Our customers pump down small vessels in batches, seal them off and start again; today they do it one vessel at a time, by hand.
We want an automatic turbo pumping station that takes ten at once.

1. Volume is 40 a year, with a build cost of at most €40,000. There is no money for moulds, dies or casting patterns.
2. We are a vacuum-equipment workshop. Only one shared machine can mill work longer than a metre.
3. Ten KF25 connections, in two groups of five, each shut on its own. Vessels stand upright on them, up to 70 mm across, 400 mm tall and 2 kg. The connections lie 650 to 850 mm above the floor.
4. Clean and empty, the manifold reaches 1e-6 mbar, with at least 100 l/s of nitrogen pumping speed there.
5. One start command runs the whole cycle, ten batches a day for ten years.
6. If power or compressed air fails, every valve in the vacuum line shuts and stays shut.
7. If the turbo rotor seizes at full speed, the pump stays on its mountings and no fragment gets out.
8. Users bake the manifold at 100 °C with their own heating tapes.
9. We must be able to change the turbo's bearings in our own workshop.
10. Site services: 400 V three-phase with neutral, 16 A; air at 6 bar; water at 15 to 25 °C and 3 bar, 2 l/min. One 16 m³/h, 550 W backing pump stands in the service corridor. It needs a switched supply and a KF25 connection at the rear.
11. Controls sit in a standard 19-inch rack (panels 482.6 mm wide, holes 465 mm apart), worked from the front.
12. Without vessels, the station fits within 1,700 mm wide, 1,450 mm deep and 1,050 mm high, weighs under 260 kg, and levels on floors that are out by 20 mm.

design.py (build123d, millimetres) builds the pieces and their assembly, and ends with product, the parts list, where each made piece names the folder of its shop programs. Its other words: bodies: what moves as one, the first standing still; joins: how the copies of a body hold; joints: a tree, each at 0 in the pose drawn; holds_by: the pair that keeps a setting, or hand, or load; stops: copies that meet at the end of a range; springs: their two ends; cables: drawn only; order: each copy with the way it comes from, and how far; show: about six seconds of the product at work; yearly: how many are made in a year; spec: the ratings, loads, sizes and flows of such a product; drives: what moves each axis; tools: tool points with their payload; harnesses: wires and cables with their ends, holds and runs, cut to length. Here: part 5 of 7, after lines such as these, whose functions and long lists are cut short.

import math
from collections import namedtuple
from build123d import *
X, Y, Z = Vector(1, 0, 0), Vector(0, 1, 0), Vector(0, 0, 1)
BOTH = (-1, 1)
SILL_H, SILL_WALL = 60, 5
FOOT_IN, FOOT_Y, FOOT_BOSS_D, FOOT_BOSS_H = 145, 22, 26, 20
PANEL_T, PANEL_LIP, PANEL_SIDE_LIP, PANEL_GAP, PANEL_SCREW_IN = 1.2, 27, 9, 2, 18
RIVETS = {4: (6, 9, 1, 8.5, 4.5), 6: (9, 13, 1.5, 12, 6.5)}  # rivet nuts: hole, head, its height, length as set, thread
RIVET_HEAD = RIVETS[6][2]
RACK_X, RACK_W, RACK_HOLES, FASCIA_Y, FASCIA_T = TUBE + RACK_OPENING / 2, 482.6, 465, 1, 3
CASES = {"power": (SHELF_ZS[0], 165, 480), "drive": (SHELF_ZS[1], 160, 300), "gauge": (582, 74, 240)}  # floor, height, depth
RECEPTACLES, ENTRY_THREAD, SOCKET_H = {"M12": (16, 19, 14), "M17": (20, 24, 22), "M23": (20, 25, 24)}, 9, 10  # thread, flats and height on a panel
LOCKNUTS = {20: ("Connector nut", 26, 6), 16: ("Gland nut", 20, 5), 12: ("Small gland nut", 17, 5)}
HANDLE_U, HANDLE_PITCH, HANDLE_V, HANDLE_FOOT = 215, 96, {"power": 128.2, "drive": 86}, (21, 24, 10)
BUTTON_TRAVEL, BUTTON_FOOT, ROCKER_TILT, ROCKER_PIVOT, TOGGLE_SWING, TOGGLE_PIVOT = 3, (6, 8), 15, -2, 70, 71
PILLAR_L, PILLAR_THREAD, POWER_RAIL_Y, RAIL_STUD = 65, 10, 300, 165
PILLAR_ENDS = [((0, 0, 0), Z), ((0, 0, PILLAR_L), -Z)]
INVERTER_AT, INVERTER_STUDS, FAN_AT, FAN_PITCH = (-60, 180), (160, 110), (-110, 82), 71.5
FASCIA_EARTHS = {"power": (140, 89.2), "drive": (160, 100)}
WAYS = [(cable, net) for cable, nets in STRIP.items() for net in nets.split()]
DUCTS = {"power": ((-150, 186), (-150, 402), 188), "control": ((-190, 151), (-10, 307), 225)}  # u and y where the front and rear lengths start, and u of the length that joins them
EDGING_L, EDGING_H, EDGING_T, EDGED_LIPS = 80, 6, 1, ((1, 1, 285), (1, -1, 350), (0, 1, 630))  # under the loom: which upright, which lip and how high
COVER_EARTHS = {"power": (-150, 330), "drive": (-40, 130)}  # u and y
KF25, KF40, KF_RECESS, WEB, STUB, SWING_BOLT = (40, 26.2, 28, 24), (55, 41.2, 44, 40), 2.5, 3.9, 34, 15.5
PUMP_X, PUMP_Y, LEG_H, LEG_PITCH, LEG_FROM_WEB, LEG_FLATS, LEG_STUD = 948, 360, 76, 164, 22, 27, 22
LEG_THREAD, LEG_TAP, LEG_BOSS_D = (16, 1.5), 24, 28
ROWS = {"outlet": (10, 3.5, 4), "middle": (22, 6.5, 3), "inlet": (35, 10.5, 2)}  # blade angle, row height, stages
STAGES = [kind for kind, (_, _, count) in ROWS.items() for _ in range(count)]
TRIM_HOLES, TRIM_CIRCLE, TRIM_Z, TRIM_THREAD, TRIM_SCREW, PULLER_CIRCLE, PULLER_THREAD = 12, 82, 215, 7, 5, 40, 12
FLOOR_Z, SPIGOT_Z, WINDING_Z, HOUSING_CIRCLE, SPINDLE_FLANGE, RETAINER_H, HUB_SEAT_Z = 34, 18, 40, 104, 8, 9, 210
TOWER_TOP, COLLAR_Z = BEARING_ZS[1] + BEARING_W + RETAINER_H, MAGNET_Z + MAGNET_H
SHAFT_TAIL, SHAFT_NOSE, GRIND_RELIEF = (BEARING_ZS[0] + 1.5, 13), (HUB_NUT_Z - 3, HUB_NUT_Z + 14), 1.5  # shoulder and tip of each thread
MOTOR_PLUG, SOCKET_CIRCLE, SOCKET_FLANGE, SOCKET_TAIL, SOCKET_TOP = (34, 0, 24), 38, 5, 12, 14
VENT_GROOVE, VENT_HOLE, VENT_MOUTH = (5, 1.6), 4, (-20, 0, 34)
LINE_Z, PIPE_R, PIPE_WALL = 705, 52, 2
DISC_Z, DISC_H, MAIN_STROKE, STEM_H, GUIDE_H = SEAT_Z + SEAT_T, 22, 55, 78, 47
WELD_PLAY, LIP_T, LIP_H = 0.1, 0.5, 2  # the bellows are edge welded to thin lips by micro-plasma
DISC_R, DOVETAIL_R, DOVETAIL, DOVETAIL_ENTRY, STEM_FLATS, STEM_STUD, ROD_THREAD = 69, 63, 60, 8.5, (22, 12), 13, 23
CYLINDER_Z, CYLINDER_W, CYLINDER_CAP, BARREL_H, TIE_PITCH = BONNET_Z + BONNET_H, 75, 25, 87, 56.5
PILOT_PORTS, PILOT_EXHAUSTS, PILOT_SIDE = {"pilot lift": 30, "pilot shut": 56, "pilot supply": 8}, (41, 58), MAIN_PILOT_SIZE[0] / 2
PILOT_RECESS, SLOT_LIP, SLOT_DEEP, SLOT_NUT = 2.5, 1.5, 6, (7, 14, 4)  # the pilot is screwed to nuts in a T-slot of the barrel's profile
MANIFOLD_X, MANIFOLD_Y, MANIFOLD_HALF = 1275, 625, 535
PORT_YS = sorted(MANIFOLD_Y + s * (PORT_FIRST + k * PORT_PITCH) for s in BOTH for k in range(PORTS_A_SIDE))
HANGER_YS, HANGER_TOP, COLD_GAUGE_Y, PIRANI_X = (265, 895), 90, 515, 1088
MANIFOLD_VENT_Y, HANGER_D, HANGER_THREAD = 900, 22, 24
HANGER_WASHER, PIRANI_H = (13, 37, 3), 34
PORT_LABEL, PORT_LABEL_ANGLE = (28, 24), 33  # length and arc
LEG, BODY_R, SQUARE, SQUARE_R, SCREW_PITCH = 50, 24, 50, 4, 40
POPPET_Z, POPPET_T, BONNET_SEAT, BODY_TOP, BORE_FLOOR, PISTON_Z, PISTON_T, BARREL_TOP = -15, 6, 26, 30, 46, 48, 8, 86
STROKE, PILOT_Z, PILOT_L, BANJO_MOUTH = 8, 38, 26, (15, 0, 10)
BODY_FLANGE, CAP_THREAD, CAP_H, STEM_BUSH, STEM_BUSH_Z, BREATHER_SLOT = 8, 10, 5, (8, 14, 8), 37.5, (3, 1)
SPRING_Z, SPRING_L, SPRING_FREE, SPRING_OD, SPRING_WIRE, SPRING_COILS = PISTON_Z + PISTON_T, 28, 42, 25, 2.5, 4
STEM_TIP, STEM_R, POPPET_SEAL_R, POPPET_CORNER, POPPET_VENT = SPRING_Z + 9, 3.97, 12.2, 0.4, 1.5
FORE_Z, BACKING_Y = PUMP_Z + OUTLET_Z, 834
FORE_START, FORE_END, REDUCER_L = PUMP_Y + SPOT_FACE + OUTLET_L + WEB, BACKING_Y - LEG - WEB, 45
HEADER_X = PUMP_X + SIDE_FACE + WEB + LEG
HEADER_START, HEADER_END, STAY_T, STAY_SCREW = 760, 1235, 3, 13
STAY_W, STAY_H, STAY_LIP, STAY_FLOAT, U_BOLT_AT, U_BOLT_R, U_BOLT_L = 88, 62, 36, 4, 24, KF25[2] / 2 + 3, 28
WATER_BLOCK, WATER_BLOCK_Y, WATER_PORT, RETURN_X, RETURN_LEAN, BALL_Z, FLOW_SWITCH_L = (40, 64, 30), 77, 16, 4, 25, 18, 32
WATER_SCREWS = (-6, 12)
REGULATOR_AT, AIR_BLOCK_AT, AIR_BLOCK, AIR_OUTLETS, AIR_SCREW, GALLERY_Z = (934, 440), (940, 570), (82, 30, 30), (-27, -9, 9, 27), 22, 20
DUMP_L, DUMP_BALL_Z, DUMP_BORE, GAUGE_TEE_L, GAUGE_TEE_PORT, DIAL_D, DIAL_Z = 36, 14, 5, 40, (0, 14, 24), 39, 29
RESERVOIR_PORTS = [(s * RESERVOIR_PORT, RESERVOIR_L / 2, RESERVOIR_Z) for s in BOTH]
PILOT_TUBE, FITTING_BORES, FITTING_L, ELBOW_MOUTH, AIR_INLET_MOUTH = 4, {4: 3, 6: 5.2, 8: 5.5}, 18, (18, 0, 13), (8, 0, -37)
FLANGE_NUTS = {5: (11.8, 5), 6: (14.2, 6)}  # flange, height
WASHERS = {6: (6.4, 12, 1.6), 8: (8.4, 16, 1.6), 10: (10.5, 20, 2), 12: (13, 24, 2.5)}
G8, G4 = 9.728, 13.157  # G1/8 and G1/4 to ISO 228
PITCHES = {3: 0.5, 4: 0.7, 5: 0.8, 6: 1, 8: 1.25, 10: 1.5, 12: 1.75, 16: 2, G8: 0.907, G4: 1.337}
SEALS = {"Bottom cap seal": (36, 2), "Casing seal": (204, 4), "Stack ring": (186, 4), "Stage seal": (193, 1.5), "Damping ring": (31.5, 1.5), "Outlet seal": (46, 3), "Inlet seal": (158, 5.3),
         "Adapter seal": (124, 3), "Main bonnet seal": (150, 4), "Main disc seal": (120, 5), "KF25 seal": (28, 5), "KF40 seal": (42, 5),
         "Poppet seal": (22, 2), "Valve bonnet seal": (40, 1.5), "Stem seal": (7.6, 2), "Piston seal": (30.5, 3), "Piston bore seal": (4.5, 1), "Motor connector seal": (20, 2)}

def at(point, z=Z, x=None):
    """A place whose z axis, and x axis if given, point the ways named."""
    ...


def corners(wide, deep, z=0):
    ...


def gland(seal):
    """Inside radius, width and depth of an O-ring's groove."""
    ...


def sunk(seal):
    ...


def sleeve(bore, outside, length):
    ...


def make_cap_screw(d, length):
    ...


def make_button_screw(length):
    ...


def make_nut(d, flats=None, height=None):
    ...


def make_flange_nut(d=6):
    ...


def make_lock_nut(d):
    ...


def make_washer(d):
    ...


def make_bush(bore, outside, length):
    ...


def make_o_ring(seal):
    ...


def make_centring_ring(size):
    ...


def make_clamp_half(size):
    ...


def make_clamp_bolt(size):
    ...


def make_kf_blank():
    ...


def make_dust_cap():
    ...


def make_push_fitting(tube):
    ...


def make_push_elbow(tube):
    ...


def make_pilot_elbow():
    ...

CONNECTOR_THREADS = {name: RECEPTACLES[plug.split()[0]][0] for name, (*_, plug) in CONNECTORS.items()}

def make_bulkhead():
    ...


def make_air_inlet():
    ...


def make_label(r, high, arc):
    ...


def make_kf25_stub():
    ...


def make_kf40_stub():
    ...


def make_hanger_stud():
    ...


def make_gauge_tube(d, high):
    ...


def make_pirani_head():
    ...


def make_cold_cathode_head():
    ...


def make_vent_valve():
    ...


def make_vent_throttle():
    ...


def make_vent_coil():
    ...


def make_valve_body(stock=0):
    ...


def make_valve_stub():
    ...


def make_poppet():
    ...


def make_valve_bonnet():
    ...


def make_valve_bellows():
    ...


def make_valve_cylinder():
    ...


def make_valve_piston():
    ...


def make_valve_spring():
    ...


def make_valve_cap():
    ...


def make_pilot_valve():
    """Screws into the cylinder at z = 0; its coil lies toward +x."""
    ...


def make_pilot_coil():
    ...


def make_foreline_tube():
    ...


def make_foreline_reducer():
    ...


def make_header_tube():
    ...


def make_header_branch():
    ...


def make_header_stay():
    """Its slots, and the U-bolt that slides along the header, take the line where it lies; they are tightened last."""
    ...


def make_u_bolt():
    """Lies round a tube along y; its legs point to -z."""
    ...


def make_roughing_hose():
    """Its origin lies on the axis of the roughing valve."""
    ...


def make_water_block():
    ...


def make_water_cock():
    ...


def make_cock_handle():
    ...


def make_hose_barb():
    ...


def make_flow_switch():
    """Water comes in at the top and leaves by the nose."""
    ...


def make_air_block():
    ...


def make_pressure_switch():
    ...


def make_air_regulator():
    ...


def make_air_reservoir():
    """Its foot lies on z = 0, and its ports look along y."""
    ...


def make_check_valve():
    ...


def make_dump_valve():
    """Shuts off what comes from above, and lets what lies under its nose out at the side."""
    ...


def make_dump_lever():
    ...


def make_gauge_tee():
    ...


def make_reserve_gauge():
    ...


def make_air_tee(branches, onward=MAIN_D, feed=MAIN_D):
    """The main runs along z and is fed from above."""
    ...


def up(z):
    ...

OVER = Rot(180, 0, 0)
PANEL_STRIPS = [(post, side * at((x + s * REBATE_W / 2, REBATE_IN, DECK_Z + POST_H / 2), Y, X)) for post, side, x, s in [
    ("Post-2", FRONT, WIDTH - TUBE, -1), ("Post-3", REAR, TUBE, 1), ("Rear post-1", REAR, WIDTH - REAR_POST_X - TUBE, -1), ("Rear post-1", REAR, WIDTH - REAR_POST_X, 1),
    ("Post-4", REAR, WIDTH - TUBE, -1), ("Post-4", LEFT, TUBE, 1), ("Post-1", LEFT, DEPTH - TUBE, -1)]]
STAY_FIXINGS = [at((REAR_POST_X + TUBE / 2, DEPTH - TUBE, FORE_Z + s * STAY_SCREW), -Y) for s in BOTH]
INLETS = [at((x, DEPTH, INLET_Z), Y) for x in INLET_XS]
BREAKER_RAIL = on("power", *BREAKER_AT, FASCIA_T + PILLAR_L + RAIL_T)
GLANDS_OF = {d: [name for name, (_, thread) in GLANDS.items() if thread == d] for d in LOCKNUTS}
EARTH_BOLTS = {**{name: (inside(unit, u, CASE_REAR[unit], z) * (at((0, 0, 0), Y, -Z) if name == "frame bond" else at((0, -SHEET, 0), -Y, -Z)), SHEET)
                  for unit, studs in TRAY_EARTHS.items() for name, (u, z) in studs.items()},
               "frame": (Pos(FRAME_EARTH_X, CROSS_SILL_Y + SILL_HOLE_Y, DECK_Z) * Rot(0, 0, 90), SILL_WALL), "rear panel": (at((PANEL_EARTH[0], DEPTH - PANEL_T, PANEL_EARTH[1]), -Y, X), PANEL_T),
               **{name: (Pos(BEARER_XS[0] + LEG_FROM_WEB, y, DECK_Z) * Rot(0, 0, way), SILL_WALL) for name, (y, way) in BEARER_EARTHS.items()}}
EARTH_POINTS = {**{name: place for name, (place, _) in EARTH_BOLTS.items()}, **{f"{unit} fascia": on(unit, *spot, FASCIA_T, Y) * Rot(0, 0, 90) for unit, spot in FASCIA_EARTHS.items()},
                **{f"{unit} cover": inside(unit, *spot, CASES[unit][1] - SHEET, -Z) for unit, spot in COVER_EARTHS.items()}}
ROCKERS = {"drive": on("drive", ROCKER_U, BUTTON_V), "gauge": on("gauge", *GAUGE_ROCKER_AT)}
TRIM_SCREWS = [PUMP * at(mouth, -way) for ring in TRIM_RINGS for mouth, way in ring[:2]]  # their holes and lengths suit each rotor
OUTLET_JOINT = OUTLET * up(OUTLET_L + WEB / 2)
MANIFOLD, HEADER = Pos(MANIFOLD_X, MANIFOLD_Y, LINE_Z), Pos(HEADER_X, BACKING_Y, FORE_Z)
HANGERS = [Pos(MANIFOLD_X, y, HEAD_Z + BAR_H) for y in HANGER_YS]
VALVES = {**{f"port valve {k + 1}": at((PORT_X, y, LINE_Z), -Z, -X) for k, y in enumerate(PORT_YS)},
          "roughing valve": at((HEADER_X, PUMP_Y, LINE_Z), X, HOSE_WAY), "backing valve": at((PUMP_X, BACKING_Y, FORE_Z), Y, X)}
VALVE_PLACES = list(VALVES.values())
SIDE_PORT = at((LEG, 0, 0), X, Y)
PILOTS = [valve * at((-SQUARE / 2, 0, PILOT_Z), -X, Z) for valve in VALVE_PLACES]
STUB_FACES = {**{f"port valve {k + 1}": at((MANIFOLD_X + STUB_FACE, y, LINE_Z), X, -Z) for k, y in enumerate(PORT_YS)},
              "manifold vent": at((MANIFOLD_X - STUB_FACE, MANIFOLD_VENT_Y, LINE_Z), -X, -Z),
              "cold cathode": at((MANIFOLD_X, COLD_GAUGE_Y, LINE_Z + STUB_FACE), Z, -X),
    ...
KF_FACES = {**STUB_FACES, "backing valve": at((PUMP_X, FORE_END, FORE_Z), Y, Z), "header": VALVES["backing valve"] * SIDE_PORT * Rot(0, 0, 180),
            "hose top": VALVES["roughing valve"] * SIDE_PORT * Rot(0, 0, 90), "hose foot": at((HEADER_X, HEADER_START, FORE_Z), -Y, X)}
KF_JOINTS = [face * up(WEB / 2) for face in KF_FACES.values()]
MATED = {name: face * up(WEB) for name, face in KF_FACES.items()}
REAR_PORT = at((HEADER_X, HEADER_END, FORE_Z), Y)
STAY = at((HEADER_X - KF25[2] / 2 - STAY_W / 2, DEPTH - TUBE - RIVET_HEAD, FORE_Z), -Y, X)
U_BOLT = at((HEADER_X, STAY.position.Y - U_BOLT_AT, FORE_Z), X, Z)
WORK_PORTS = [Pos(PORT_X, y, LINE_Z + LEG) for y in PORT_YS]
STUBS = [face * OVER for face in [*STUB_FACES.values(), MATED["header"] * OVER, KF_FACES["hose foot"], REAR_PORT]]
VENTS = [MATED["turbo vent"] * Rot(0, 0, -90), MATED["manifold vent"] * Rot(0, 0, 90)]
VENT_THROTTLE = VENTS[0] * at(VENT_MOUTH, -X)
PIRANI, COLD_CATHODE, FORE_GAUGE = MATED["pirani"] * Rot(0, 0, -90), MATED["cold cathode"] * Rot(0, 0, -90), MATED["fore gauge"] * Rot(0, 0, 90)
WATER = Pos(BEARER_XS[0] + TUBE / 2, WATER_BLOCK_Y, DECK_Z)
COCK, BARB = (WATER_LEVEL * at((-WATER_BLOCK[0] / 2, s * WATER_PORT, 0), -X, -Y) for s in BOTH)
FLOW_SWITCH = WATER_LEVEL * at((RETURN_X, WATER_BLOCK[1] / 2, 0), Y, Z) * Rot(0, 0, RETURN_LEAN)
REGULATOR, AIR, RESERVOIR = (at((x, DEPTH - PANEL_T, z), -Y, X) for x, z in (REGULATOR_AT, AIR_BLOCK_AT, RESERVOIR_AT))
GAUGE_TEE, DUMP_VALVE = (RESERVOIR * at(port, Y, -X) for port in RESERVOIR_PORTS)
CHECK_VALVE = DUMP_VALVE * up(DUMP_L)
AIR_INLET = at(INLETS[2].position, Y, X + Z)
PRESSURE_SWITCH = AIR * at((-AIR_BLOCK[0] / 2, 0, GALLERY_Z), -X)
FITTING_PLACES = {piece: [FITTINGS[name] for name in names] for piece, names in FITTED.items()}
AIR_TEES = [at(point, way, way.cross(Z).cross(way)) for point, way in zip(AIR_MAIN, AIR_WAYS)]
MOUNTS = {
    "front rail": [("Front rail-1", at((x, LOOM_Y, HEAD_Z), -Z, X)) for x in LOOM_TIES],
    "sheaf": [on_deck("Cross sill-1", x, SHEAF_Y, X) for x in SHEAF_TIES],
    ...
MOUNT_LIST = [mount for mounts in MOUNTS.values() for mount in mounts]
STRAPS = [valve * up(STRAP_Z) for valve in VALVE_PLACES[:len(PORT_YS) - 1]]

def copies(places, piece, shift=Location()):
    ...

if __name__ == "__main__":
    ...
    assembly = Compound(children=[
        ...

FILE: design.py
        *copies(HANGERS, make_hanger_stud(), up(24)),  # Hanger stud
        *copies(HANGERS, sleeve(*HANGER_WASHER)),  # Hanger washer
        *copies(HANGERS, make_lock_nut(12), up(HANGER_WASHER[2])),  # Hanger nut
        *copies([Pos(MANIFOLD_X, y, LINE_Z + HANGER_TOP) for y in HANGER_YS], make_nut(12, height=6)),  # Hanger lock nut
        *copies([at((MANIFOLD_X, y + PORT_LABEL[0] / 2, LINE_Z), -Y, X) for y in PORT_YS], make_label(PIPE_R, *PORT_LABEL), Rot(0, 0, PORT_LABEL_ANGLE)),  # Port label
        *copies(STUBS, make_kf25_stub()),  # KF25 stub
        *copies(KF_JOINTS, make_centring_ring("KF25")),  # KF25 centring ring
        *copies(KF_JOINTS, make_o_ring("KF25 seal")),  # KF25 seal
        *copies([half for joint in KF_JOINTS for half in (joint, joint * OVER)], make_clamp_half(KF25)),  # KF25 clamp
        *copies(KF_JOINTS, make_clamp_bolt(KF25)),  # KF25 clamp bolt
        MATED["test port"] * make_kf_blank(),  # KF25 blank-1
        *copies([*WORK_PORTS, REAR_PORT], make_dust_cap()),  # Dust cap
        *copies([PIRANI, FORE_GAUGE], make_gauge_tube(30, PIRANI_H)),  # Pirani tube
        *copies([PIRANI, FORE_GAUGE], make_pirani_head()),  # Pirani head
        COLD_CATHODE * make_gauge_tube(40, 52),  # Cold cathode cell-1
        COLD_CATHODE * make_cold_cathode_head(),  # Cold cathode head-1
        *copies(VENTS, make_vent_valve()),  # Vent valve
        *copies(VENTS, make_vent_coil()),  # Vent coil
        VENT_THROTTLE * make_vent_throttle(),  # Vent throttle-1

        *copies(VALVE_PLACES, make_valve_body()),  # Valve body
        *copies(VALVE_PLACES, make_valve_stub(), SIDE_PORT * OVER),  # Valve stub
        *copies(VALVE_PLACES, make_poppet()),  # Poppet
        *copies(VALVE_PLACES, make_o_ring("Poppet seal"), up(POPPET_Z + sunk("Poppet seal"))),  # Poppet seal
        *copies(VALVE_PLACES, make_valve_bellows(), up(BONNET_SEAT - LIP_H) * OVER),  # Valve bellows
        *copies(VALVE_PLACES, make_valve_bonnet(), up(BONNET_SEAT)),  # Valve bonnet
        *copies(VALVE_PLACES, make_o_ring("Valve bonnet seal"), up(BONNET_SEAT + sunk("Valve bonnet seal"))),  # Valve bonnet seal
        *copies(VALVE_PLACES, make_valve_cylinder()),  # Valve cylinder
        *copies(VALVE_PLACES, make_o_ring("Stem seal"), up(STEM_BUSH_Z - gland("Stem seal")[1] / 2)),  # Stem seal
        *copies(VALVE_PLACES, make_bush(*STEM_BUSH), up(STEM_BUSH_Z)),  # Stem bush
        *copies(VALVE_PLACES, make_washer(6), up(PISTON_Z - WASHERS[6][2])),  # Piston washer
        *copies(VALVE_PLACES, make_o_ring("Piston bore seal"), up(PISTON_Z + 2 + gland("Piston bore seal")[1] / 2)),  # Piston bore seal
        *copies(VALVE_PLACES, make_valve_piston(), up(PISTON_Z)),  # Valve piston
        *copies(VALVE_PLACES, make_o_ring("Piston seal"), up(PISTON_Z + PISTON_T / 2)),  # Piston seal
        *copies(VALVE_PLACES, make_lock_nut(6), up(SPRING_Z)),  # Piston nut
        *copies(VALVE_PLACES, make_valve_spring(), up(SPRING_Z)),  # Valve spring
        *copies(VALVE_PLACES, make_valve_cap(), up(BARREL_TOP)),  # Valve cap
        *copies([valve * Pos(p) for valve in VALVE_PLACES for p in corners(SCREW_PITCH, SCREW_PITCH, BORE_FLOOR - 3)], make_cap_screw(4, 20)),  # Valve screw
        *copies(PILOTS, make_pilot_valve()),  # Pilot valve
        *copies(PILOTS, make_pilot_coil()),  # Pilot coil
        *copies(PILOTS, make_pilot_elbow(), up(PILOT_L)),  # Pilot elbow

        at((PUMP_X, FORE_START, FORE_Z), Y) * make_kf40_stub(),  # KF40 stub-1
        at((PUMP_X, FORE_START + STUB, FORE_Z), Y, Z) * make_foreline_tube(),  # Foreline tube-1
        KF_FACES["backing valve"] * OVER * make_foreline_reducer(),  # Foreline reducer-1
        OUTLET_JOINT * make_centring_ring("KF40"),  # KF40 centring ring-1
        OUTLET_JOINT * make_o_ring("KF40 seal"),  # KF40 seal-1
        *copies([OUTLET_JOINT, OUTLET_JOINT * OVER], make_clamp_half(KF40)),  # KF40 clamp
        OUTLET_JOINT * make_clamp_bolt(KF40),  # KF40 clamp bolt-1
        HEADER * make_header_tube(),  # Header tube-1
        HEADER * make_header_branch(),  # Header branch-1
        STAY * make_header_stay(),  # Header stay-1
        *copies(STAY_FIXINGS, make_washer(6), up(RIVET_HEAD + STAY_T)),  # Stay washer
        *copies(STAY_FIXINGS, make_button_screw(20), up(RIVET_HEAD + STAY_T + WASHERS[6][2])),  # Stay screw
        U_BOLT * make_u_bolt(),  # U-bolt-1
        *copies([U_BOLT * Pos(s * U_BOLT_R, 0) for s in BOTH], make_flange_nut(), OVER * up(KF25[2] / 2 + STAY_T)),  # U-bolt nut
        Pos(HEADER_X, PUMP_Y, LINE_Z) * make_roughing_hose(),  # Roughing hose-1

        WATER * make_water_block(),  # Water block-1
        *copies([WATER * Pos(x, 0, -SILL_WALL) for x in WATER_SCREWS], make_cap_screw(5, 14), OVER),  # Water block screw
        COCK * make_water_cock(),  # Water cock-1
        COCK * make_cock_handle(),  # Cock handle-1
        BARB * make_hose_barb(),  # Hose barb-1
        FLOW_SWITCH * make_flow_switch(),  # Flow switch-1
        *copies(FITTING_PLACES["Push fitting"], make_push_fitting(8)),  # Push fitting
        *copies(FITTING_PLACES["Medium push fitting"], make_push_fitting(6)),  # Medium push fitting
        *copies(FITTING_PLACES["Small push fitting"], make_push_fitting(PILOT_TUBE)),  # Small push fitting
        *copies(FITTING_PLACES["Push elbow"], make_push_elbow(8)),  # Push elbow
        *copies(FITTING_PLACES["Medium push elbow"], make_push_elbow(6)),  # Medium push elbow
        *copies(FITTING_PLACES["Small push elbow"], make_push_elbow(PILOT_TUBE)),  # Small push elbow
        REGULATOR * make_air_regulator(),  # Air regulator-1
        AIR * make_air_block(),  # Air block-1
        RESERVOIR * make_air_reservoir(),  # Air reservoir-1
        CHECK_VALVE * make_check_valve(),  # Check valve-1
        DUMP_VALVE * make_dump_valve(),  # Dump valve-1
        DUMP_VALVE * make_dump_lever(),  # Dump lever-1
        GAUGE_TEE * make_gauge_tee(),  # Gauge tee-1
        GAUGE_TEE * at(GAUGE_TEE_PORT, Y, -X) * make_reserve_gauge(),  # Reserve gauge-1
        *copies([unit * Pos(s * AIR_SCREW, 0, -PANEL_T) for unit in (REGULATOR, AIR, RESERVOIR) for s in BOTH], make_cap_screw(5, 10), OVER),  # Air screw
        PRESSURE_SWITCH * make_pressure_switch(),  # Pressure switch-1
        AIR_TEES[0] * make_air_tee(2, onward=0),  # Air main end-1
        *copies(AIR_TEES[1:4] + AIR_TEES[5:7], make_air_tee(1)),  # Air tee
        AIR_TEES[4] * make_air_tee(2),  # Double air tee-1
        AIR_TEES[-1] * make_air_tee(1, feed=8),  # Reducing air tee-1
        INLETS[0] * make_bulkhead(),  # Power connector-1
        INLETS[1] * make_bulkhead(),  # Backing pump socket-1
        AIR_INLET * make_air_inlet(),  # Air inlet-1
        *copies(INLETS, make_nut(22, 27, 5), OVER * up(PANEL_T)),  # Inlet nut
    ])


# The product's lists

BLUE, PANEL_GREY, GAUGE_GREY, BLACK, RED = "#40549c paint", "#b9bcbc paint", "#abadb8 paint", "black plastic", "#d8202a plastic"
PINK = "#e8506e plastic"
STEEL, SHEET_STEEL, STAINLESS, ALUMINIUM = "mild steel S235", "steel DC01", "stainless steel 304", "aluminium 6061-T6"


def made(material, finish, *names, **more):
    return {name: {"folder": name.lower().replace(" ", "_"), "material": material, "finish": finish, **more} for name in names}


def standard(size, *names, finish="stainless"):
    return {name: {"bought": size, "finish": finish} for name in names}


def seal(bore, cord):
    return {"bought": f"ORING {bore}x{cord}", "material": "rubber FKM", "finish": "black rubber"}


def bought(what, material, finish, grams, *threads):
    return {"bought": what, "material": material, "finish": finish, "grams": grams, **({"threads": list(threads)} if threads else {})}


def male(d, pitch, z0, z1):
    return {"male": True, "d": d, "pitch": pitch, "from": [0, 0, z0], "to": [0, 0, z1]}


def female(d, pitch, mouth, way, depth):
    return {"male": False, "d": d, "pitch": pitch, "from": list(mouth), "to": list(Vector(mouth) + way * depth)}


G8_NOSE = male(G8, PITCHES[G8], 0, -6)
CYLINDER = "air cylinder 63 x 60, double acting, magnetic piston, 1870 N at 6 bar, T-slot profile with valve mounting kit"
MOTOR = "frameless high-speed motor 60 x 60, 600 W, 36000 rpm, 110 V, with thermistor"
BUTTON, STOP = "industrial push button 22 mm, momentary, 24 V", "low emergency stop operator 22 mm, head 30 mm, twist release"
MAIN_SOLENOID, SOLENOID = "pneumatic solenoid valve 5/2, spring return, G1/8, 24 V DC 3 W", "direct-mount pilot solenoid valve 3/2, G1/8, 24 V DC 2 W, closed at rest, tabs 4.8"
VENT, FOOT = "solenoid vent valve KF25, 24 V DC 8 W, closed at rest", "levelling foot M16 x 105, base 66, 800 kg"
DUMP = "venting mini ball valve 3/2, G1/8 female inlet to male outlet, lever, 15 bar"
CLAMP = "{} flange clamp, two hinged halves with swing bolt and wing nut"
BREAKER, TOUCH = "clip-on circuit breaker 3-pole C16 400 V", "touch panel 7 inch, cut-out 222 x 152, 24 V 6 W"

PIECES = {
    **made(STEEL, BLUE, "Front sill", "Rear sill", "Side sill", "Bearer", "Cross sill", "Rack sill", "Post", "Rear post", "Front rail", "Rear rail", "Side rail",
           "Top angle", "Hanger bar", "Upright", "Rack strip", "Panel strip", "Leg boss"),
    **made(STEEL, BLUE, "Foot boss", threads=[female(16, PITCHES[16], (0, 0, 0), Z, FOOT_BOSS_H)]),
    **made(SHEET_STEEL, "#d2d5c8 paint", "Left panel", "Wide rear panel", "Narrow rear panel"),
    **made("galvanised steel DX51D", "zinc steel", "Long shelf", "Control shelf", "Power tray", "Drive tray", "Gauge tray", "Case ear"),
    **made(SHEET_STEEL, "#55575a paint", "Power cover"),
    **made(SHEET_STEEL, "#7d8488 paint", "Drive cover"),
    **made(SHEET_STEEL, "black paint", "Gauge cover"),
    **made("aluminium 5052-H32", "#c6c8c6 paint", "Operator fascia"),
    **made("aluminium 5052-H32", PANEL_GREY, "Drive fascia"),
    **made("aluminium 5052-H32", "#a9aeb1 paint", "Power fascia"),
    **made("aluminium 5052-H32", GAUGE_GREY, "Gauge fascia"),
    **made("FR4", "green plastic", "Gauge board", "Valve board"),
    **made(ALUMINIUM, "aluminium", "Pump base", threads=[female(*LEG_THREAD, p, Z, LEG_TAP) for p in corners(LEG_PITCH, LEG_PITCH)]),
    **made(STAINLESS, "stainless", "Pump leg", threads=[male(*LEG_THREAD, LEG_H + 3, LEG_H + LEG_STUD), female(12, PITCHES[12], (0, 0, 0), Z, LEG_TAP)]),
    **made(ALUMINIUM, "aluminium", "Bearing tower", threads=[female(36, 1, (0, 0, TOWER_TOP), -Z, RETAINER_H - 2)]),
    **made(STAINLESS, "stainless", "Bearing retainer", threads=[male(36, 1, 0, RETAINER_H)]),
    **made(ALUMINIUM, "aluminium", "Motor housing", "Bottom cap", "Stem guide", "Air block", "Valve piston", "Top spacer", *[f"{kind.title()} {piece}" for kind in ROWS for piece in ("stator half", "spacer")]),
    **made("aluminium 7075-T6", "aluminium", "Pump rotor"),

    **made("alloy steel 42CrMo4", "steel", "Pump shaft", threads=[male(12, 1, SHAFT_TAIL[0] - 2, SHAFT_TAIL[1]), male(10, PITCHES[10], SHAFT_NOSE[0] + 3, SHAFT_NOSE[1])]),
    **made(STAINLESS, "stainless", "Hub sleeve", "Casing foot", "Pump casing", "Casing head", "Pump outlet", "Inlet adapter", "Valve seat", "Valve shell", "Valve neck", "Top flange", "Main bonnet",
           "Manifold tube", "Manifold branch", "Short duct", "CF flange", "CF blank", "KF25 stub", "KF40 stub",
           "Valve body", "Valve stub", "Valve bonnet", "Foreline tube", "Foreline reducer", "Header tube", "Header branch", "Header stay"),
    **made(STAINLESS, "stainless", "Hanger boss", threads=[female(12, PITCHES[12], (0, 0, HANGER_TOP), -Z, HANGER_THREAD)]),
    **made(STAINLESS, "stainless", "Poppet", threads=[male(6, PITCHES[6], SPRING_Z - 2, STEM_TIP)]),
    **made(STAINLESS, "stainless", "Main disc", threads=[female(12, 1.25, (0, 0, DISC_H), -Z, STEM_STUD + 2)]),
    **made(STAINLESS, "stainless", "Main stem", threads=[male(12, 1.25, -2.5, -STEM_STUD), female(16, 1.5, (0, 0, STEM_H), -Z, ROD_THREAD)]),
    **made("stainless steel 316L", "stainless", "Main bellows", "Valve bellows"),
    **made(ALUMINIUM, "black anodised", "Valve cylinder", threads=[female(40, 1.5, (0, 0, BARREL_TOP), -Z, CAP_THREAD)]),
    **made(ALUMINIUM, "black anodised", "Valve cap", threads=[male(40, 1.5, -3, -CAP_THREAD)]),
    **made("spring steel", "steel", "Valve spring"),
    **made("brass C360", "brass", "Water block"),
    **standard("ISO4035 M16", "Foot nut", finish="zinc steel"),
    **standard("ISO7380 M6x16", "Sill screw"),
    **standard("ISO7380 M6x20", "Stay screw", "Panel screw"),
    **standard("ISO4017 M6x12", "Shelf bolt"),
    **standard("ISO4032 M6", "Shelf nut"),
    **standard("ISO7040 M6", "Piston nut"),
    **standard("ISO7045 M6x10", "Rack screw"),
    **standard("ISO7045 M3x6", "Cover screw", "Ear screw", "Board screw"),
    **standard("CLINCH M3", "Tray nut", "Cover nut", finish="zinc steel"),
    **standard("STUD M4x10", "Ear stud", finish=GAUGE_GREY),
    **standard("ISO4032 M4", "Ear nut", "Saddle nut"),
    **standard("ISO7045 M4x10", "Handle screw", "Fan screw"),
    **standard("ISO7045 M4x10", "Breaker screw", finish="blackened steel"),
    **standard("STUD M3x8", "Rail stud", "Floor stud", "Duct stud"),
    **standard("STUD M3x8", "Fascia stud", finish=PANEL_GREY),
    **standard("STUD M5x15", "Fascia earth stud", finish=PANEL_GREY),
    **standard("STUD M5x15", "Cover earth stud"),
    **standard("ISO4032 M3", "Fascia nut", "Rail nut", "Floor nut", "Duct nut"),
    **standard("STANDOFF M3x12", "Shelf standoff"),
    **standard("STANDOFF M3x12", "Panel standoff", finish=GAUGE_GREY),
    **standard("ISO4017 M12x80", "Leg bolt"),
    **standard("ISO4762 M4x16", "Bottom cap screw", "Saddle screw"),
    **standard("ISO4762 M4x12", "Motor connector screw"),
    **standard("ISO4762 M4x20", "Valve screw"),
    **standard("ISO4762 M4x25", "Main pilot screw"),
    **standard("ISO4762 M5x10", "Air screw", "Pump earth screw"),
    **standard("ISO4762 M5x14", "Seat screw", "Water block screw", finish="blackened steel"),
    **standard("ISO4017 M5x20", "Earth stud"),
    **standard("ISO4762 M5x16", "Tower screw", "Outlet screw"),
    **standard("ISO4762 M6x20", "Casing screw", "Bonnet screw"),
    **standard("ISO4762 M8x140", "Cylinder screw"),
    **standard("ISO7089 M10", "Rotor washer", "Inlet washer"),
    **standard("ISO4017 M10x35", "Inlet bolt"),
    **standard("ISO7089 M8", "Flange washer"),
    **standard("ISO4017 M8x50", "Flange bolt"),
    **standard("ISO4032 M8", "Flange nut"),
    **standard("ROD M12x130", "Hanger stud"),
    **standard("ISO7089 M12", "Leg washer"),
    **standard("ISO7040 M12", "Hanger nut"),
    **standard("ISO4035 M12", "Hanger lock nut"),
    **standard("ISO4762 M6x16", "Housing screw"),
    **standard("ISO7089 M6", "Piston washer", "Stay washer"),
    **standard("BEARING 6002", "Bearing inner ring", "Bearing outer ring", finish="steel"),  # hybrid spindle bearings of that size, with ceramic balls and vacuum grease
    **{name: seal(*size) for name, size in SEALS.items()},
    "Foot stud": bought(FOOT, "zinc steel", "zinc steel", 240, male(16, PITCHES[16], 42, 148)),
    "Foot base": bought(FOOT, "PA6", BLACK, 65),
    **{name: bought(f"blind rivet nut M{d}, flat head, sheet 0.5-3, steel, as set", "zinc steel", "zinc steel", grams, female(d, PITCHES[d], (0, 0, -RIVETS[d][3]), Z, RIVETS[d][4]))
       for name, d, grams in (("Rivet nut", 6, 4.3), ("Small rivet nut", 4, 1.3))},
    **{name: bought(f"EMC cable gland M{d} x 1.5, cable {cables} mm, with a contact spring for the screen", "brass", "nickel", grams, male(d, 1.5, 0, -ENTRY_THREAD))
       for name, d, cables, grams in (("Cable gland", 16, "5 to 9", 28), ("Small cable gland", 12, "3 to 6.5", 16))},
    **{name: bought(f"toothed gland locknut M{d} x 1.5", "brass", "nickel", d / 2 - 2, female(d, 1.5, (0, 0, 0), Z, high)) for d, (name, _, high) in LOCKNUTS.items()},
    **{name: bought(f"circular panel connector {kind}, solder cups", "zinc", "nickel", grams, male(CONNECTOR_THREADS[name], 1.5, 0, -ENTRY_THREAD)) for name, kind, grams in [
        ("Mains connector", "M23 power, 5 + PE, male, 630 V 28 A", 55), ("Backing pump connector", "M12 S-coded, 3 + PE, female, 630 V 12 A", 20),
        ("Drive feed connector", "M17, 3 + PE, female, 630 V 14 A", 40), ("Power control connector", "M23 signal, 7 ways, female, 150 V 20 A", 55),
        ("Drive inlet connector", "M17, 3 + PE, male, 630 V 14 A", 40), ("Drive outlet connector", "M17, 6 + PE, female, 630 V 14 A", 40),
        ("Drive control connector", "M12 A-coded, 8 ways, male, 30 V 2 A", 20), ("Gauge control connector", "M12 A-coded, 5 ways, male, 60 V 4 A", 20),
        ("Pirani connector", "M12 A-coded, 4 ways, female, 60 V 4 A", 20), ("Cold cathode connector", "M12 B-coded, 4 ways, female, 60 V 4 A", 20)]},
    "Grommet": bought("oblong rubber grommet for a hole of 56 x 28 in 1.5 sheet", "rubber EPDM", "black rubber", 3),
    "Edging": bought("adhesive-lined rubber edge trim for 2 sheet, 80 long", "rubber EPDM", "black rubber", 1),
    **{f"{name.title()} wiring duct": bought("slotted wiring duct 25 x 60, three mitred lengths", "PVC", "grey plastic", grams) for name, grams in (("power", 190), ("control", 170))},
    **{f"{name.title()} duct cover": bought("snap-on cover for wiring duct 25 wide, three mitred lengths", "PVC", "grey plastic", grams) for name, grams in (("power", 70), ("control", 65))},
    **dict.fromkeys(("Earth stud nut", "Earth nut"), bought("serrated flange nut M5, DIN 6923", "zinc steel", "zinc steel", 1.8, female(5, PITCHES[5], (0, 0, 0), Z, FLANGE_NUTS[5][1]))),
    **dict.fromkeys(("Sill nut", "U-bolt nut"), bought("serrated flange nut M6, DIN 6923", "zinc steel", "zinc steel", 3.4, female(6, PITCHES[6], (0, 0, 0), Z, 6))),
    "U-bolt": bought("U-bolt M6 for 28 mm tube", STAINLESS, "stainless", 24,
                     *[{**female(6, PITCHES[6], (s * U_BOLT_R, 0, -U_BOLT_L), Z, 18), "male": True} for s in BOTH]),
    "Hanger washer": bought("large or penny washer ISO7093 M12, 37 x 3, zinc steel", "zinc steel", "zinc steel", 22),
    "Shelf shim": bought("shim ring 6 x 12 x 0.5, steel, DIN 988", "steel", "steel", 0.3),
    "Panel shim": bought("slotted shim 16 x 16 x 3 for M6, stainless", STAINLESS, "stainless", 4.2),
    "Wire handle": bought("rack handle, round 9, centres 96, M4", "steel", "black paint", 75, *[female(4, PITCHES[4], (0, s * HANDLE_PITCH / 2, 0), Z, 10) for s in BOTH]),
    "Bow handle": bought("bow handle 18 x 14, centres 96, M4 inserts", "PA6-GF30", BLACK, 54, *[female(4, PITCHES[4], (0, s * HANDLE_PITCH / 2, 0), Z, 10) for s in BOTH]),
    "Long DIN rail": bought("top-hat rail 35 x 7.5, 350 long", "zinc steel", "zinc steel", 129),
    "Shelf DIN rail": bought("top-hat rail 35 x 7.5, 420 long", "zinc steel", "zinc steel", 155),
    "Short DIN rail": bought("top-hat rail 35 x 7.5, 100 long", "zinc steel", "zinc steel", 37),
    "Breaker pillar": bought("hexagon spacer M4 x 65, tapped at both ends", "zinc steel", "zinc steel", 26, *[female(4, PITCHES[4], *end, PILLAR_THREAD) for end in PILLAR_ENDS]),
    "Breaker": bought(BREAKER, "PA6-GF30 V0", "white plastic", 320),
    "Breaker toggle": bought(BREAKER, "PA6-GF30 V0", "#4f8fe0 plastic", 6),
    "Phase lamp": bought("signal lamp 22 mm, LED, 230 V AC, red, screw terminals", "PC", RED, 17, male(22, 1.5, 0, -16)),
    "Lamp nut": bought("panel nut M22 x 1.5", "PA6", BLACK, 2, female(22, 1.5, (0, 0, 0), Z, 5)),
    "Inlet nut": bought("panel nut M22 x 1.5, brass", "brass", "nickel", 10, female(22, 1.5, (0, 0, 0), Z, 5)),
    "Terminal block": bought("clip-on rail terminal block, eight ways with a bridge over five, 4 mm2 32 A", "PA6 V0", "grey plastic", 90),
    "Terminal strip": bought(f"clip-on rail terminal block, {len(WAYS)} ways with plug-in bridges, two of them earthed to the rail, 1.5 mm2 17 A", "PA6 V0", "grey plastic", 240),
    "DC fuse block": bought("clip-on rail fuse terminal block, two bridged ways, with 5 x 20 fuses: T0.5 A and T1.6 A", "PA6 V0", "grey plastic", 50),
    "Earth terminal block": bought("clip-on rail earth terminal block, four ways, 4 mm2", "PA6 V0", "#9ab82a plastic", 60),
    "Contactor": bought("clip-on contactor 3-pole 9 A, coil 24 V DC with suppressor, two clamps a pole", "PA6-GF30 V0", "light grey plastic", 300),
    "Overload relay": bought("clip-on motor overload relay 1 to 1.6 A, 400 V, with a break and a make contact", "PA6-GF30 V0", "light grey plastic", 190),
    "Fuse block": bought("clip-on rail fuse terminal block, five ways with two bridges, 500 V, with 6.3 x 32 ceramic fuses: four T4 A, one T10 A", "PA6 V0", "grey plastic", 130),
    "Power supply": bought("clip-on rail power supply 230 V to 24 V 5 A 120 W", "aluminium", "aluminium", 600),
    "Controller": bought("clip-on PLC CPU, 14 in, 10 out, 2 analogue in and a third on a signal board, RS485 port, 110 wide, 24 V 12 W", "PC-ABS V0", "dark grey plastic", 415),
    "Controller extension": bought("clip-on PLC extension, 16 transistor outputs, 70 wide, 24 V 4 W", "PC-ABS V0", "dark grey plastic", 310),
    "Readout": bought("five-digit red LED display module 77 x 23 with serial driver, 5 V", "PC", "#8e1a28 plastic", 18),
    "Gauge key": bought("tact switch 12 x 12 with round cap", "PA6", "#9496a4 plastic", 1.5),
    "Gauge switch": bought("snap-in rocker switch 23 x 15, 1-pole, 6 A", "PA6 V0", BLACK, 4),
    "Gauge rocker": bought("snap-in rocker switch 23 x 15, 1-pole, 6 A", "PA6 V0", BLACK, 1),
    "Drive switch": bought("snap-in lit rocker switch 33 x 26, 2-pole, 16 A, 230 V", "PA6 V0", BLACK, 13),
    "Drive rocker": bought("snap-in lit rocker switch 33 x 26, 2-pole, 16 A, 230 V", "PC", RED, 2),
    "Inverter": bought("frequency inverter module 0.75 kW, 230 V, 600 Hz, with RS485, run input, flying start, brake chopper and auxiliary control supply", "aluminium", "dark grey plastic", 1300),
    "Brake resistor": bought("aluminium-housed braking resistor 200 ohm 200 W, 165 x 60 x 30, with leads", "aluminium", "aluminium", 500),
    "Fan": bought("axial fan 80 x 80 x 25, 24 V 2 W, with leads", "PBT-GF30", BLACK, 85, *[female(4, PITCHES[4], p, Z, 25) for p in corners(FAN_PITCH, FAN_PITCH)]),
    "Speed display": bought("snap-in panel meter 66 x 42, 24 V, with leads", "ABS", BLACK, 40),
    "Speed display glass": bought("snap-in panel meter 66 x 42, 24 V, with leads", "acrylic", "#8c9094 plastic", 1),
    "Keypad": bought("self-adhesive membrane keypad, eight keys, with a six-way tail", "PET", "#9aa3ad plastic", 5),
    "Status lamp": bought("panel indicator lamp 8 mm, LED, 24 V DC, with leads", "brass", "nickel", 4, male(8, 0.75, 0, -18)),
    "Status lamp nut": bought("panel nut M8 x 0.75", "brass", "nickel", 0.6, female(8, 0.75, (0, 0, 0), Z, 2)),
    "Button bezel": bought(BUTTON, "PA6", BLACK, 12, male(22, 1.5, 0, -24)),
    "Start button": bought(BUTTON, "PC", "#19b878 plastic", 2.5),
    "Stop button": bought(BUTTON, "PC", RED, 2.5),
    "Emergency stop collar": bought(STOP, "PA6", BLACK, 14, male(22, 1.5, 0, -24)),
    "Emergency stop head": bought(STOP, "PC", RED, 9),
    "Contact block": bought("screw-on contact block for 22 mm operators, 2 contacts, 24 V", "PA6 V0", BLACK, 30, female(22, 1.5, (0, 0, -FASCIA_T), -Z, 23)),  # make contacts for start, break contacts for the stops
    "Touch screen": bought(TOUCH, "PC-ABS", "#55585e plastic", 820),
    "Touch screen glass": bought(TOUCH, "glass", "#686a76 plastic", 55),
    "Screen clip": bought("clip-on mounting clip for touch panels", "zinc steel", "zinc steel", 9),
    "Tie mount": bought("self-adhesive cable tie mount 20 x 20, acrylic adhesive", "PA6", "light grey plastic", 1.2),
    "Tie saddle": bought("screw-on cable tie saddle 22 x 16 for M4", "PA6", BLACK, 2.5),
    "High tie saddle": bought("screw-on stand-off cable tie saddle, 27 high, for M4", "PA6", BLACK, 8),
    "Tie strap": bought("clip-on band with a cable tie saddle, for 46 mm, heat-stabilised", "PA6", BLACK, 2),
    "Motor stator": bought(MOTOR, "electrical steel and copper", "copper", 780),
    "Motor rotor": bought(MOTOR, "steel", "steel", 150),
    "Shaft nut": bought("all-metal self-locking thin nut M12 x 1", STAINLESS, "stainless", 8, female(12, 1, (0, 0, 0), Z, 6)),
    "Rotor nut": bought("all-metal self-locking nut M10 to ISO 7042", STAINLESS, "stainless", 11, female(10, PITCHES[10], (0, 0, 0), Z, 10)),
    "Balancing screw": bought("vented hexagon socket set screw M4 x 5", STAINLESS, "stainless", 0.3, male(4, PITCHES[4], 0, -TRIM_SCREW)),
    "Preload washer": bought("bearing preload wave washer 26 x 31.8, free height 3, 100 N at 1.2", "spring steel", "steel", 1),
    "Rating plate": bought("self-adhesive rating plate 86 x 54", "aluminium", "#ccd8e2 paint", 6),
    "Service label": bought("self-adhesive service label 61 x 21", "PET", "white plastic", 1),
    "Water label": bought("self-adhesive label 42 x 14", "PET", "#b4c0cc plastic", 0.4),
    "Port label": bought("self-adhesive heat-proof label 28 x 22", "polyimide", "#e6dc3c plastic", 0.4),
    "Purge cap": bought("purge port cap G1/4 with FKM seal", "brass", "#c2b39a paint", 290, male(G4, PITCHES[G4], 0, -10)),
    "Motor connector": bought("hermetic circular connector M17 on a four-hole flange with O-ring groove, 6 + PE, male, 250 V 10 A", "aluminium", "nickel", 45, male(17, 1, SOCKET_FLANGE, SOCKET_TOP)),
    "Motor plug": bought("angled screened cable plug M17, 6 + PE, female, 250 V 10 A", "aluminium", "nickel", 55, female(17, 1, (0, 0, SOCKET_FLANGE + 1), Z, SOCKET_TOP - SOCKET_FLANGE - 1)),
    "Water plug": bought("screw plug G1/8 with seal", STAINLESS, "stainless", 6, G8_NOSE),
    "Splinter screen": bought("splinter screen ISO160", STAINLESS, "stainless", 45),
    "Inlet centring ring": bought("centering ring ISO160, stainless with FKM O-ring", STAINLESS, "stainless", 82.7),
    "Guide bush": bought("sintered bronze bush 25 x 30 x 25", "sintered bronze", "bronze", 37),
    "Stem bush": bought("sintered bronze bush 8 x 14 x 8", "sintered bronze", "bronze", 5.6),
    "Cylinder front cap": bought(CYLINDER, "aluminium", "#4a4c58 paint", 310, female(G8, PITCHES[G8], (0, CYLINDER_W / 2, CYLINDER_CAP / 2), -Y, 8)),
    "Cylinder rear cap": bought(CYLINDER, "aluminium", "#4a4c58 paint", 330, female(G8, PITCHES[G8], (0, CYLINDER_W / 2, CYLINDER_CAP / 2), -Y, 8)),
    "Cylinder barrel": bought(CYLINDER, "aluminium", "aluminium", 480),
    "Slot nut": bought(CYLINDER, "zinc steel", "zinc steel", 2.7, female(4, PITCHES[4], (0, 0, 0), Z, SLOT_NUT[2])),
    "Cylinder rod": bought(CYLINDER, "steel C45", "chrome", 520, male(16, 1.5, 0, -20)),
    "Reed switch": bought("clip-on cylinder reed switch, 24 V", "PA6", BLACK, 3),
    "Main pilot": bought(MAIN_SOLENOID, "aluminium", "aluminium", 118, *[female(G8, PITCHES[G8], (PILOT_SIDE * s, 0, z), -s * X, 8) for s, zs in ((1, PILOT_EXHAUSTS), (-1, PILOT_PORTS.values())) for z in zs]),
    "Main pilot coil": bought(MAIN_SOLENOID, "PA6", BLACK, 83),
    "Silencer": bought("sintered silencer G1/8", "brass", "brass", 9, G8_NOSE),
    "CF gasket": bought("CF copper gasket CF100", "copper", "copper", 58),
    "KF25 centring ring": bought("centering ring KF25, stainless with FKM O-ring", STAINLESS, "stainless", 7.6),
    "KF40 centring ring": bought("centering ring KF40, stainless with FKM O-ring", STAINLESS, "stainless", 6.1),
    "KF25 clamp": bought(CLAMP.format("KF25"), "aluminium", "aluminium", 26),
    "KF25 clamp bolt": bought(CLAMP.format("KF25"), "zinc steel", "zinc steel", 14),
    "KF40 clamp": bought(CLAMP.format("KF40"), "aluminium", "aluminium", 33),
    "KF40 clamp bolt": bought(CLAMP.format("KF40"), "zinc steel", "zinc steel", 14),
    "KF25 blank": bought("KF blank flange KF25, stainless", STAINLESS, "stainless", 33),
    "Dust cap": bought("snap-on protective cap KF25", "LDPE", "white plastic", 3),
    "Pirani tube": bought("compact vacuum gauge KF25, Pirani, 24 V 1 W", STAINLESS, "stainless", 110),
    "Pirani head": bought("compact vacuum gauge KF25, Pirani, 24 V 1 W", "PC-ABS", BLACK, 60),
    "Cold cathode cell": bought("vacuum gauge KF25, cold cathode, side head, 24 V 2 W", STAINLESS, "stainless", 350),
    "Cold cathode head": bought("vacuum gauge KF25, cold cathode, side head, 24 V 2 W", "PC-ABS", BLACK, 250),
    "Vent valve": bought(VENT, "aluminium", "aluminium", 320, female(G8, PITCHES[G8], VENT_MOUTH, X, 8)),
    "Vent throttle": bought("venting restrictor G1/8, orifice 0.6, with sintered filter", STAINLESS, "stainless", 8, G8_NOSE),
    "Vent coil": bought(VENT, "PA6", BLACK, 260),
    "Pilot valve": bought(SOLENOID, "aluminium", "aluminium", 38, G8_NOSE, female(5, PITCHES[5], (0, 0, PILOT_L), -Z, 6)),
    "Pilot coil": bought(SOLENOID, "PA6", BLACK, 55),
    "Pilot elbow": bought("low push-in banjo elbow M5 for 4 mm tube, 10 bar", "PBT", BLACK, 4, male(5, PITCHES[5], 0, -4)),
    "Roughing hose": {**bought("braided vacuum bellows hose KF25, 560 long", "stainless steel 316", "stainless", 330), "flexible": True},
    "Water cock": bought("mini ball valve G1/4, male to hose tail, lever, 15 bar", "brass", "brass", 85, male(G4, PITCHES[G4], 0, -9)),
    "Cock handle": bought("mini ball valve G1/4, male to hose tail, lever, 15 bar", "aluminium", "#c8506a paint", 9),
    "Hose barb": bought("hose barb fitting G1/4, hose 13 mm, straight, brass", "brass", "brass", 52, male(G4, PITCHES[G4], 0, -9)),
    "Flow switch": bought("in-line water flow switch, inlet G1/8 female, outlet G1/4 male, 1 l/min, 24 V", STAINLESS, "stainless", 115,
                          male(G4, PITCHES[G4], 0, -8), female(G8, PITCHES[G8], (0, 0, FLOW_SWITCH_L), -Z, 8)),
    **{name: bought(f"push-in fitting G1/8, {tube} mm tube, {form}, air and water, 10 bar", "brass", "nickel", grams, G8_NOSE)
       for name, tube, form, grams in [("Push fitting", 8, "straight", 13), ("Medium push fitting", 6, "straight", 12), ("Small push fitting", PILOT_TUBE, "straight", 11),
                                       ("Push elbow", 8, "swivel elbow", 20), ("Medium push elbow", 6, "swivel elbow", 18), ("Small push elbow", PILOT_TUBE, "swivel elbow", 16)]},
    "Air regulator": bought("air filter-regulator G1/8 with gauge and wall plate, 500 L/min", "aluminium", "light grey paint", 280,
                            *[female(G8, PITCHES[G8], (20 * s, 0, 30), -s * X, 8) for s in BOTH], *[female(5, PITCHES[5], (s * AIR_SCREW, 0, 0), Z, 10) for s in BOTH]),
    "Pressure switch": bought("air pressure switch G1/8, 4 bar, 24 V", "brass", "brass", 55, G8_NOSE),
    "Air reservoir": bought("compressed air reservoir 0.75 l, 16 bar, two G1/8 ports, with wall foot", STAINLESS, "stainless", 1100,
                            *[female(G8, PITCHES[G8], port, -Y, 8) for port in RESERVOIR_PORTS], *[female(5, PITCHES[5], (s * AIR_SCREW, 0, 0), Z, 10) for s in BOTH]),
    "Check valve": bought("soft-seated non-return valve, 6 mm push-in to G1/8, 10 bar", "brass", "nickel", 22, G8_NOSE),
    "Dump valve": bought(DUMP, "brass", "nickel", 60, G8_NOSE, female(G8, PITCHES[G8], (0, 0, DUMP_L), -Z, 8)),
    "Dump lever": bought(DUMP, "aluminium", "#d8202a paint", 5),
    "Gauge tee": bought("tee fitting G1/8, one male and two female ends, 16 bar", "brass", "nickel", 70, G8_NOSE,
                        female(G8, PITCHES[G8], (0, 0, GAUGE_TEE_L), -Z, 8), female(G8, PITCHES[G8], GAUGE_TEE_PORT, -Y, 8)),
    "Reserve gauge": bought("pressure gauge 40 mm, 0 to 10 bar, back entry G1/8", "ABS", BLACK, 55, G8_NOSE),
    "Air main end": bought("push-in end fitting for 14 mm air tube, two 4 mm outlets", "PBT", PINK, 7),
    "Air tee": bought("push-in branch fitting for 14 mm air tube, one 4 mm outlet", "PBT", PINK, 5),
    "Double air tee": bought("push-in branch fitting for 14 mm air tube, two 4 mm outlets", "PBT", PINK, 6),
    "Reducing air tee": bought("push-in branch fitting from 8 to 14 mm air tube, one 4 mm outlet", "PBT", PINK, 6),
    "Power connector": bought("panel power inlet M22 with a potted cable and earth lead, 5 pins, 400 V 16 A", "PA6-GF30 V0", BLACK, 35, male(22, 1.5, 0, -30)),
    "Backing pump socket": bought("panel power outlet M22 with a potted cable, 4 shrouded sockets, 400 V 16 A", "PA6-GF30 V0", BLACK, 35, male(22, 1.5, 0, -30)),
    "Air inlet": bought("bulkhead push-in elbow M22, 8 mm tube, 10 bar", "brass", "nickel", 90, male(22, 1.5, 0, -30)),
}


def some(name, first, last=None):
    """The copies of a piece from first to last, or from 1 to first."""
    return [f"{name}-{k}" for k in (range(first, last + 1) if last else range(1, first + 1))]


def batch(name, size, k):
    """The k-th set of so many copies, counted from 0."""
    return some(name, k * size + 1, (k + 1) * size)


def each(k, *names):
    return [f"{name}-{k}" for name in names]


def spot(place, *point):
    """Where a point of a placed piece lies."""
    return (place * Pos(*point)).position


def axis_of(place):
    return place.z_axis.direction


def tidy(vector):
    return [round(v, 3) for v in vector]


def joined(how, hub, *others):
    return [[other, hub, how] for other in others]


STAGE_NUMBERS = [(kind.title(), STAGES[:k + 1].count(kind)) for k, kind in enumerate(STAGES)]
VALVE_NUMBERS = {name: k + 1 for k, name in enumerate(VALVES)}
JOINT_NUMBERS = {name: k + 1 for k, name in enumerate(KF_FACES)}
STUB_AT = {name: f"KF25 stub-{JOINT_NUMBERS[name]}" for name in STUB_FACES}
VALVE_STUBS = {k: f"Valve stub-{k}" for k in VALVE_NUMBERS.values()}
HEADER_STUBS = some("KF25 stub", len(STUBS) - 2, len(STUBS))
PORT_VALVES = list(VALVES)[:len(PORT_YS)]
EARTH_NUMBERS = {name: k + 1 for k, name in enumerate(EARTH_POINTS)}
EARTH_STUDS = [*some("Earth stud", len(EARTH_BOLTS)), *some("Fascia earth stud", len(FASCIA_EARTHS)), *some("Cover earth stud", len(COVER_EARTHS))]
GLAND_COPIES = {name: f"{piece}-{k}" for d, piece in ((12, "Small cable gland"), (16, "Cable gland")) for k, name in enumerate(GLANDS_OF[d], 1)}
MOUNT_COPIES = {line: [f"Tie mount-{MOUNT_LIST.index(mount) + 1}" for mount in places] for line, places in MOUNTS.items()}
NEAR_FLANGES = {**STUB_AT, "backing valve": "Foreline reducer-1", "header": VALVE_STUBS[VALVE_NUMBERS["backing valve"]],
                "hose top": VALVE_STUBS[VALVE_NUMBERS["roughing valve"]], "hose foot": HEADER_STUBS[1]}
FAR_FLANGES = {**{name: VALVE_STUBS[k] if name in PORT_VALVES else f"Valve body-{k}" for name, k in VALVE_NUMBERS.items()},
               "turbo vent": "Vent valve-1", "manifold vent": "Vent valve-2", "test port": "KF25 blank-1",
               "cold cathode": "Cold cathode cell-1", "pirani": "Pirani tube-1", "fore gauge": "Pirani tube-2",
               "header": HEADER_STUBS[0], "hose top": "Roughing hose-1", "hose foot": "Roughing hose-1"}
MANIFOLD_STUBS = [*PORT_VALVES, "manifold vent", "cold cathode"]

PUSH_BUTTONS = {"start button": ["Button bezel-1", "Start button-1"], "stop button": ["Button bezel-2", "Stop button-1"], "emergency stop": each(1, "Emergency stop collar", "Emergency stop head")}
SWITCHES = {"breaker": (BREAKER_RAIL * at((0, 0, TOGGLE_PIVOT), -X), TOGGLE_SWING, each(1, "Breaker", "Breaker toggle")),
            **{f"{unit} switch": (place * at((0, 0, ROCKER_PIVOT), X), ROCKER_TILT, each(1, f"{unit.title()} switch", f"{unit.title()} rocker")) for unit, place in ROCKERS.items()}}

BODIES = {
    "frame": ["Front sill-1"],
    "rotor": [*each(1, "Pump shaft", "Shaft nut", "Motor rotor", "Hub sleeve", "Pump rotor", "Rotor washer", "Rotor nut"), *some("Bearing inner ring", 2), *some("Balancing screw", len(TRIM_SCREWS))],
    "main disc": each(1, "Main disc", "Main disc seal", "Main stem", "Cylinder rod"),
    **{f"{name} poppet": each(k, "Poppet", "Poppet seal", "Piston washer", "Piston bore seal", "Valve piston", "Piston seal", "Piston nut") for name, k in VALVE_NUMBERS.items()},
    "cock handle": ["Cock handle-1"],
    "dump lever": ["Dump lever-1"],
    **{f"{name} head": pair[1:] for name, pair in PUSH_BUTTONS.items()},
    **{f"{name} lever": pair[1:] for name, (_, _, pair) in SWITCHES.items()},
}

JOINS = [
    # MIG on the frame
    *joined("weld", "Front sill-1", *some("Side sill", 2), *some("Bearer", 2), "Rack sill-1", "Post-1", "Post-2", "Post-5", *some("Foot boss", 2)),
    *joined("weld", "Rear sill-1", *some("Side sill", 2), *some("Bearer", 2), "Post-3", "Post-4", "Rear post-1", *some("Foot boss", 3, 4)),
    *joined("weld", "Cross sill-1", "Side sill-1", "Bearer-1", "Rack sill-1"),
    *[join for k in (0, 1) for join in joined("weld", f"Bearer-{k + 1}", *batch("Leg boss", 2, k))],
    *joined("weld", "Front rail-1", *some("Side rail", 2), "Post-1", "Post-2", "Post-5", "Top angle-1", "Hanger bar-1"),
    *joined("weld", "Rear rail-1", *some("Side rail", 2), "Post-3", "Post-4", "Rear post-1", "Top angle-1", "Hanger bar-1"),
    *[join for end in ("Side sill-1", "Side rail-1") for join in joined("weld", end, *some("Upright", 2))],
    *[join for end in ("Rack sill-1", "Top angle-1") for join in joined("weld", end, *some("Upright", 3, 4))],
    *joined("weld", "Post-1", "Rack strip-1"), *joined("weld", "Post-5", "Rack strip-2"), *[join for k, (post, _) in enumerate(PANEL_STRIPS, 1) for join in joined("weld", post, f"Panel strip-{k}")],
    *joined("crimp", "Side rail-1", *some("Rivet nut", 2)), *joined("crimp", "Rear rail-1", *some("Rivet nut", 3, 6)),
    *joined("crimp", "Side rail-2", *some("Rivet nut", 7, 8)), *joined("crimp", "Rear post-1", *some("Rivet nut", 9, 10)), *joined("crimp", "Hanger bar-1", *some("Small rivet nut", 2)),
    *[[f"Tie mount-{k}", member, "glue"] for k, (member, _) in enumerate(MOUNT_LIST, 1)], *[[f"Tie strap-{k + 1}", f"Valve cylinder-{k + 1}", "clamp"] for k in range(len(STRAPS))],
    *[[f"Edging-{n + 1}", f"Upright-{3 + k}", "glue"] for n, (k, _, _) in enumerate(EDGED_LIPS)],
    *[[f"Grommet-{k}", f"Long shelf-{k}", "snap"] for k in (1, 2)], *[[f"{name.title()} duct cover-1", f"{name.title()} wiring duct-1", "snap"] for name in DUCTS],
    # Rack: studs, nuts and standoffs clinch themselves as they are pressed in
    *[join for k, unit in enumerate(CASES) for sheet, fastener, count in (("fascia", "Fascia stud", 3), ("tray", "Tray nut", 4), ("cover", "Cover nut", 2))
      for join in joined("press", f"{unit.title()} {sheet}-1", *batch(fastener, count, k))],
    *joined("press", "Power cover-1", "Cover earth stud-1"), *joined("press", "Drive cover-1", "Cover earth stud-2"),
    *joined("press", "Power fascia-1", "Fascia earth stud-1"), *joined("press", "Drive fascia-1", "Fascia earth stud-2"),
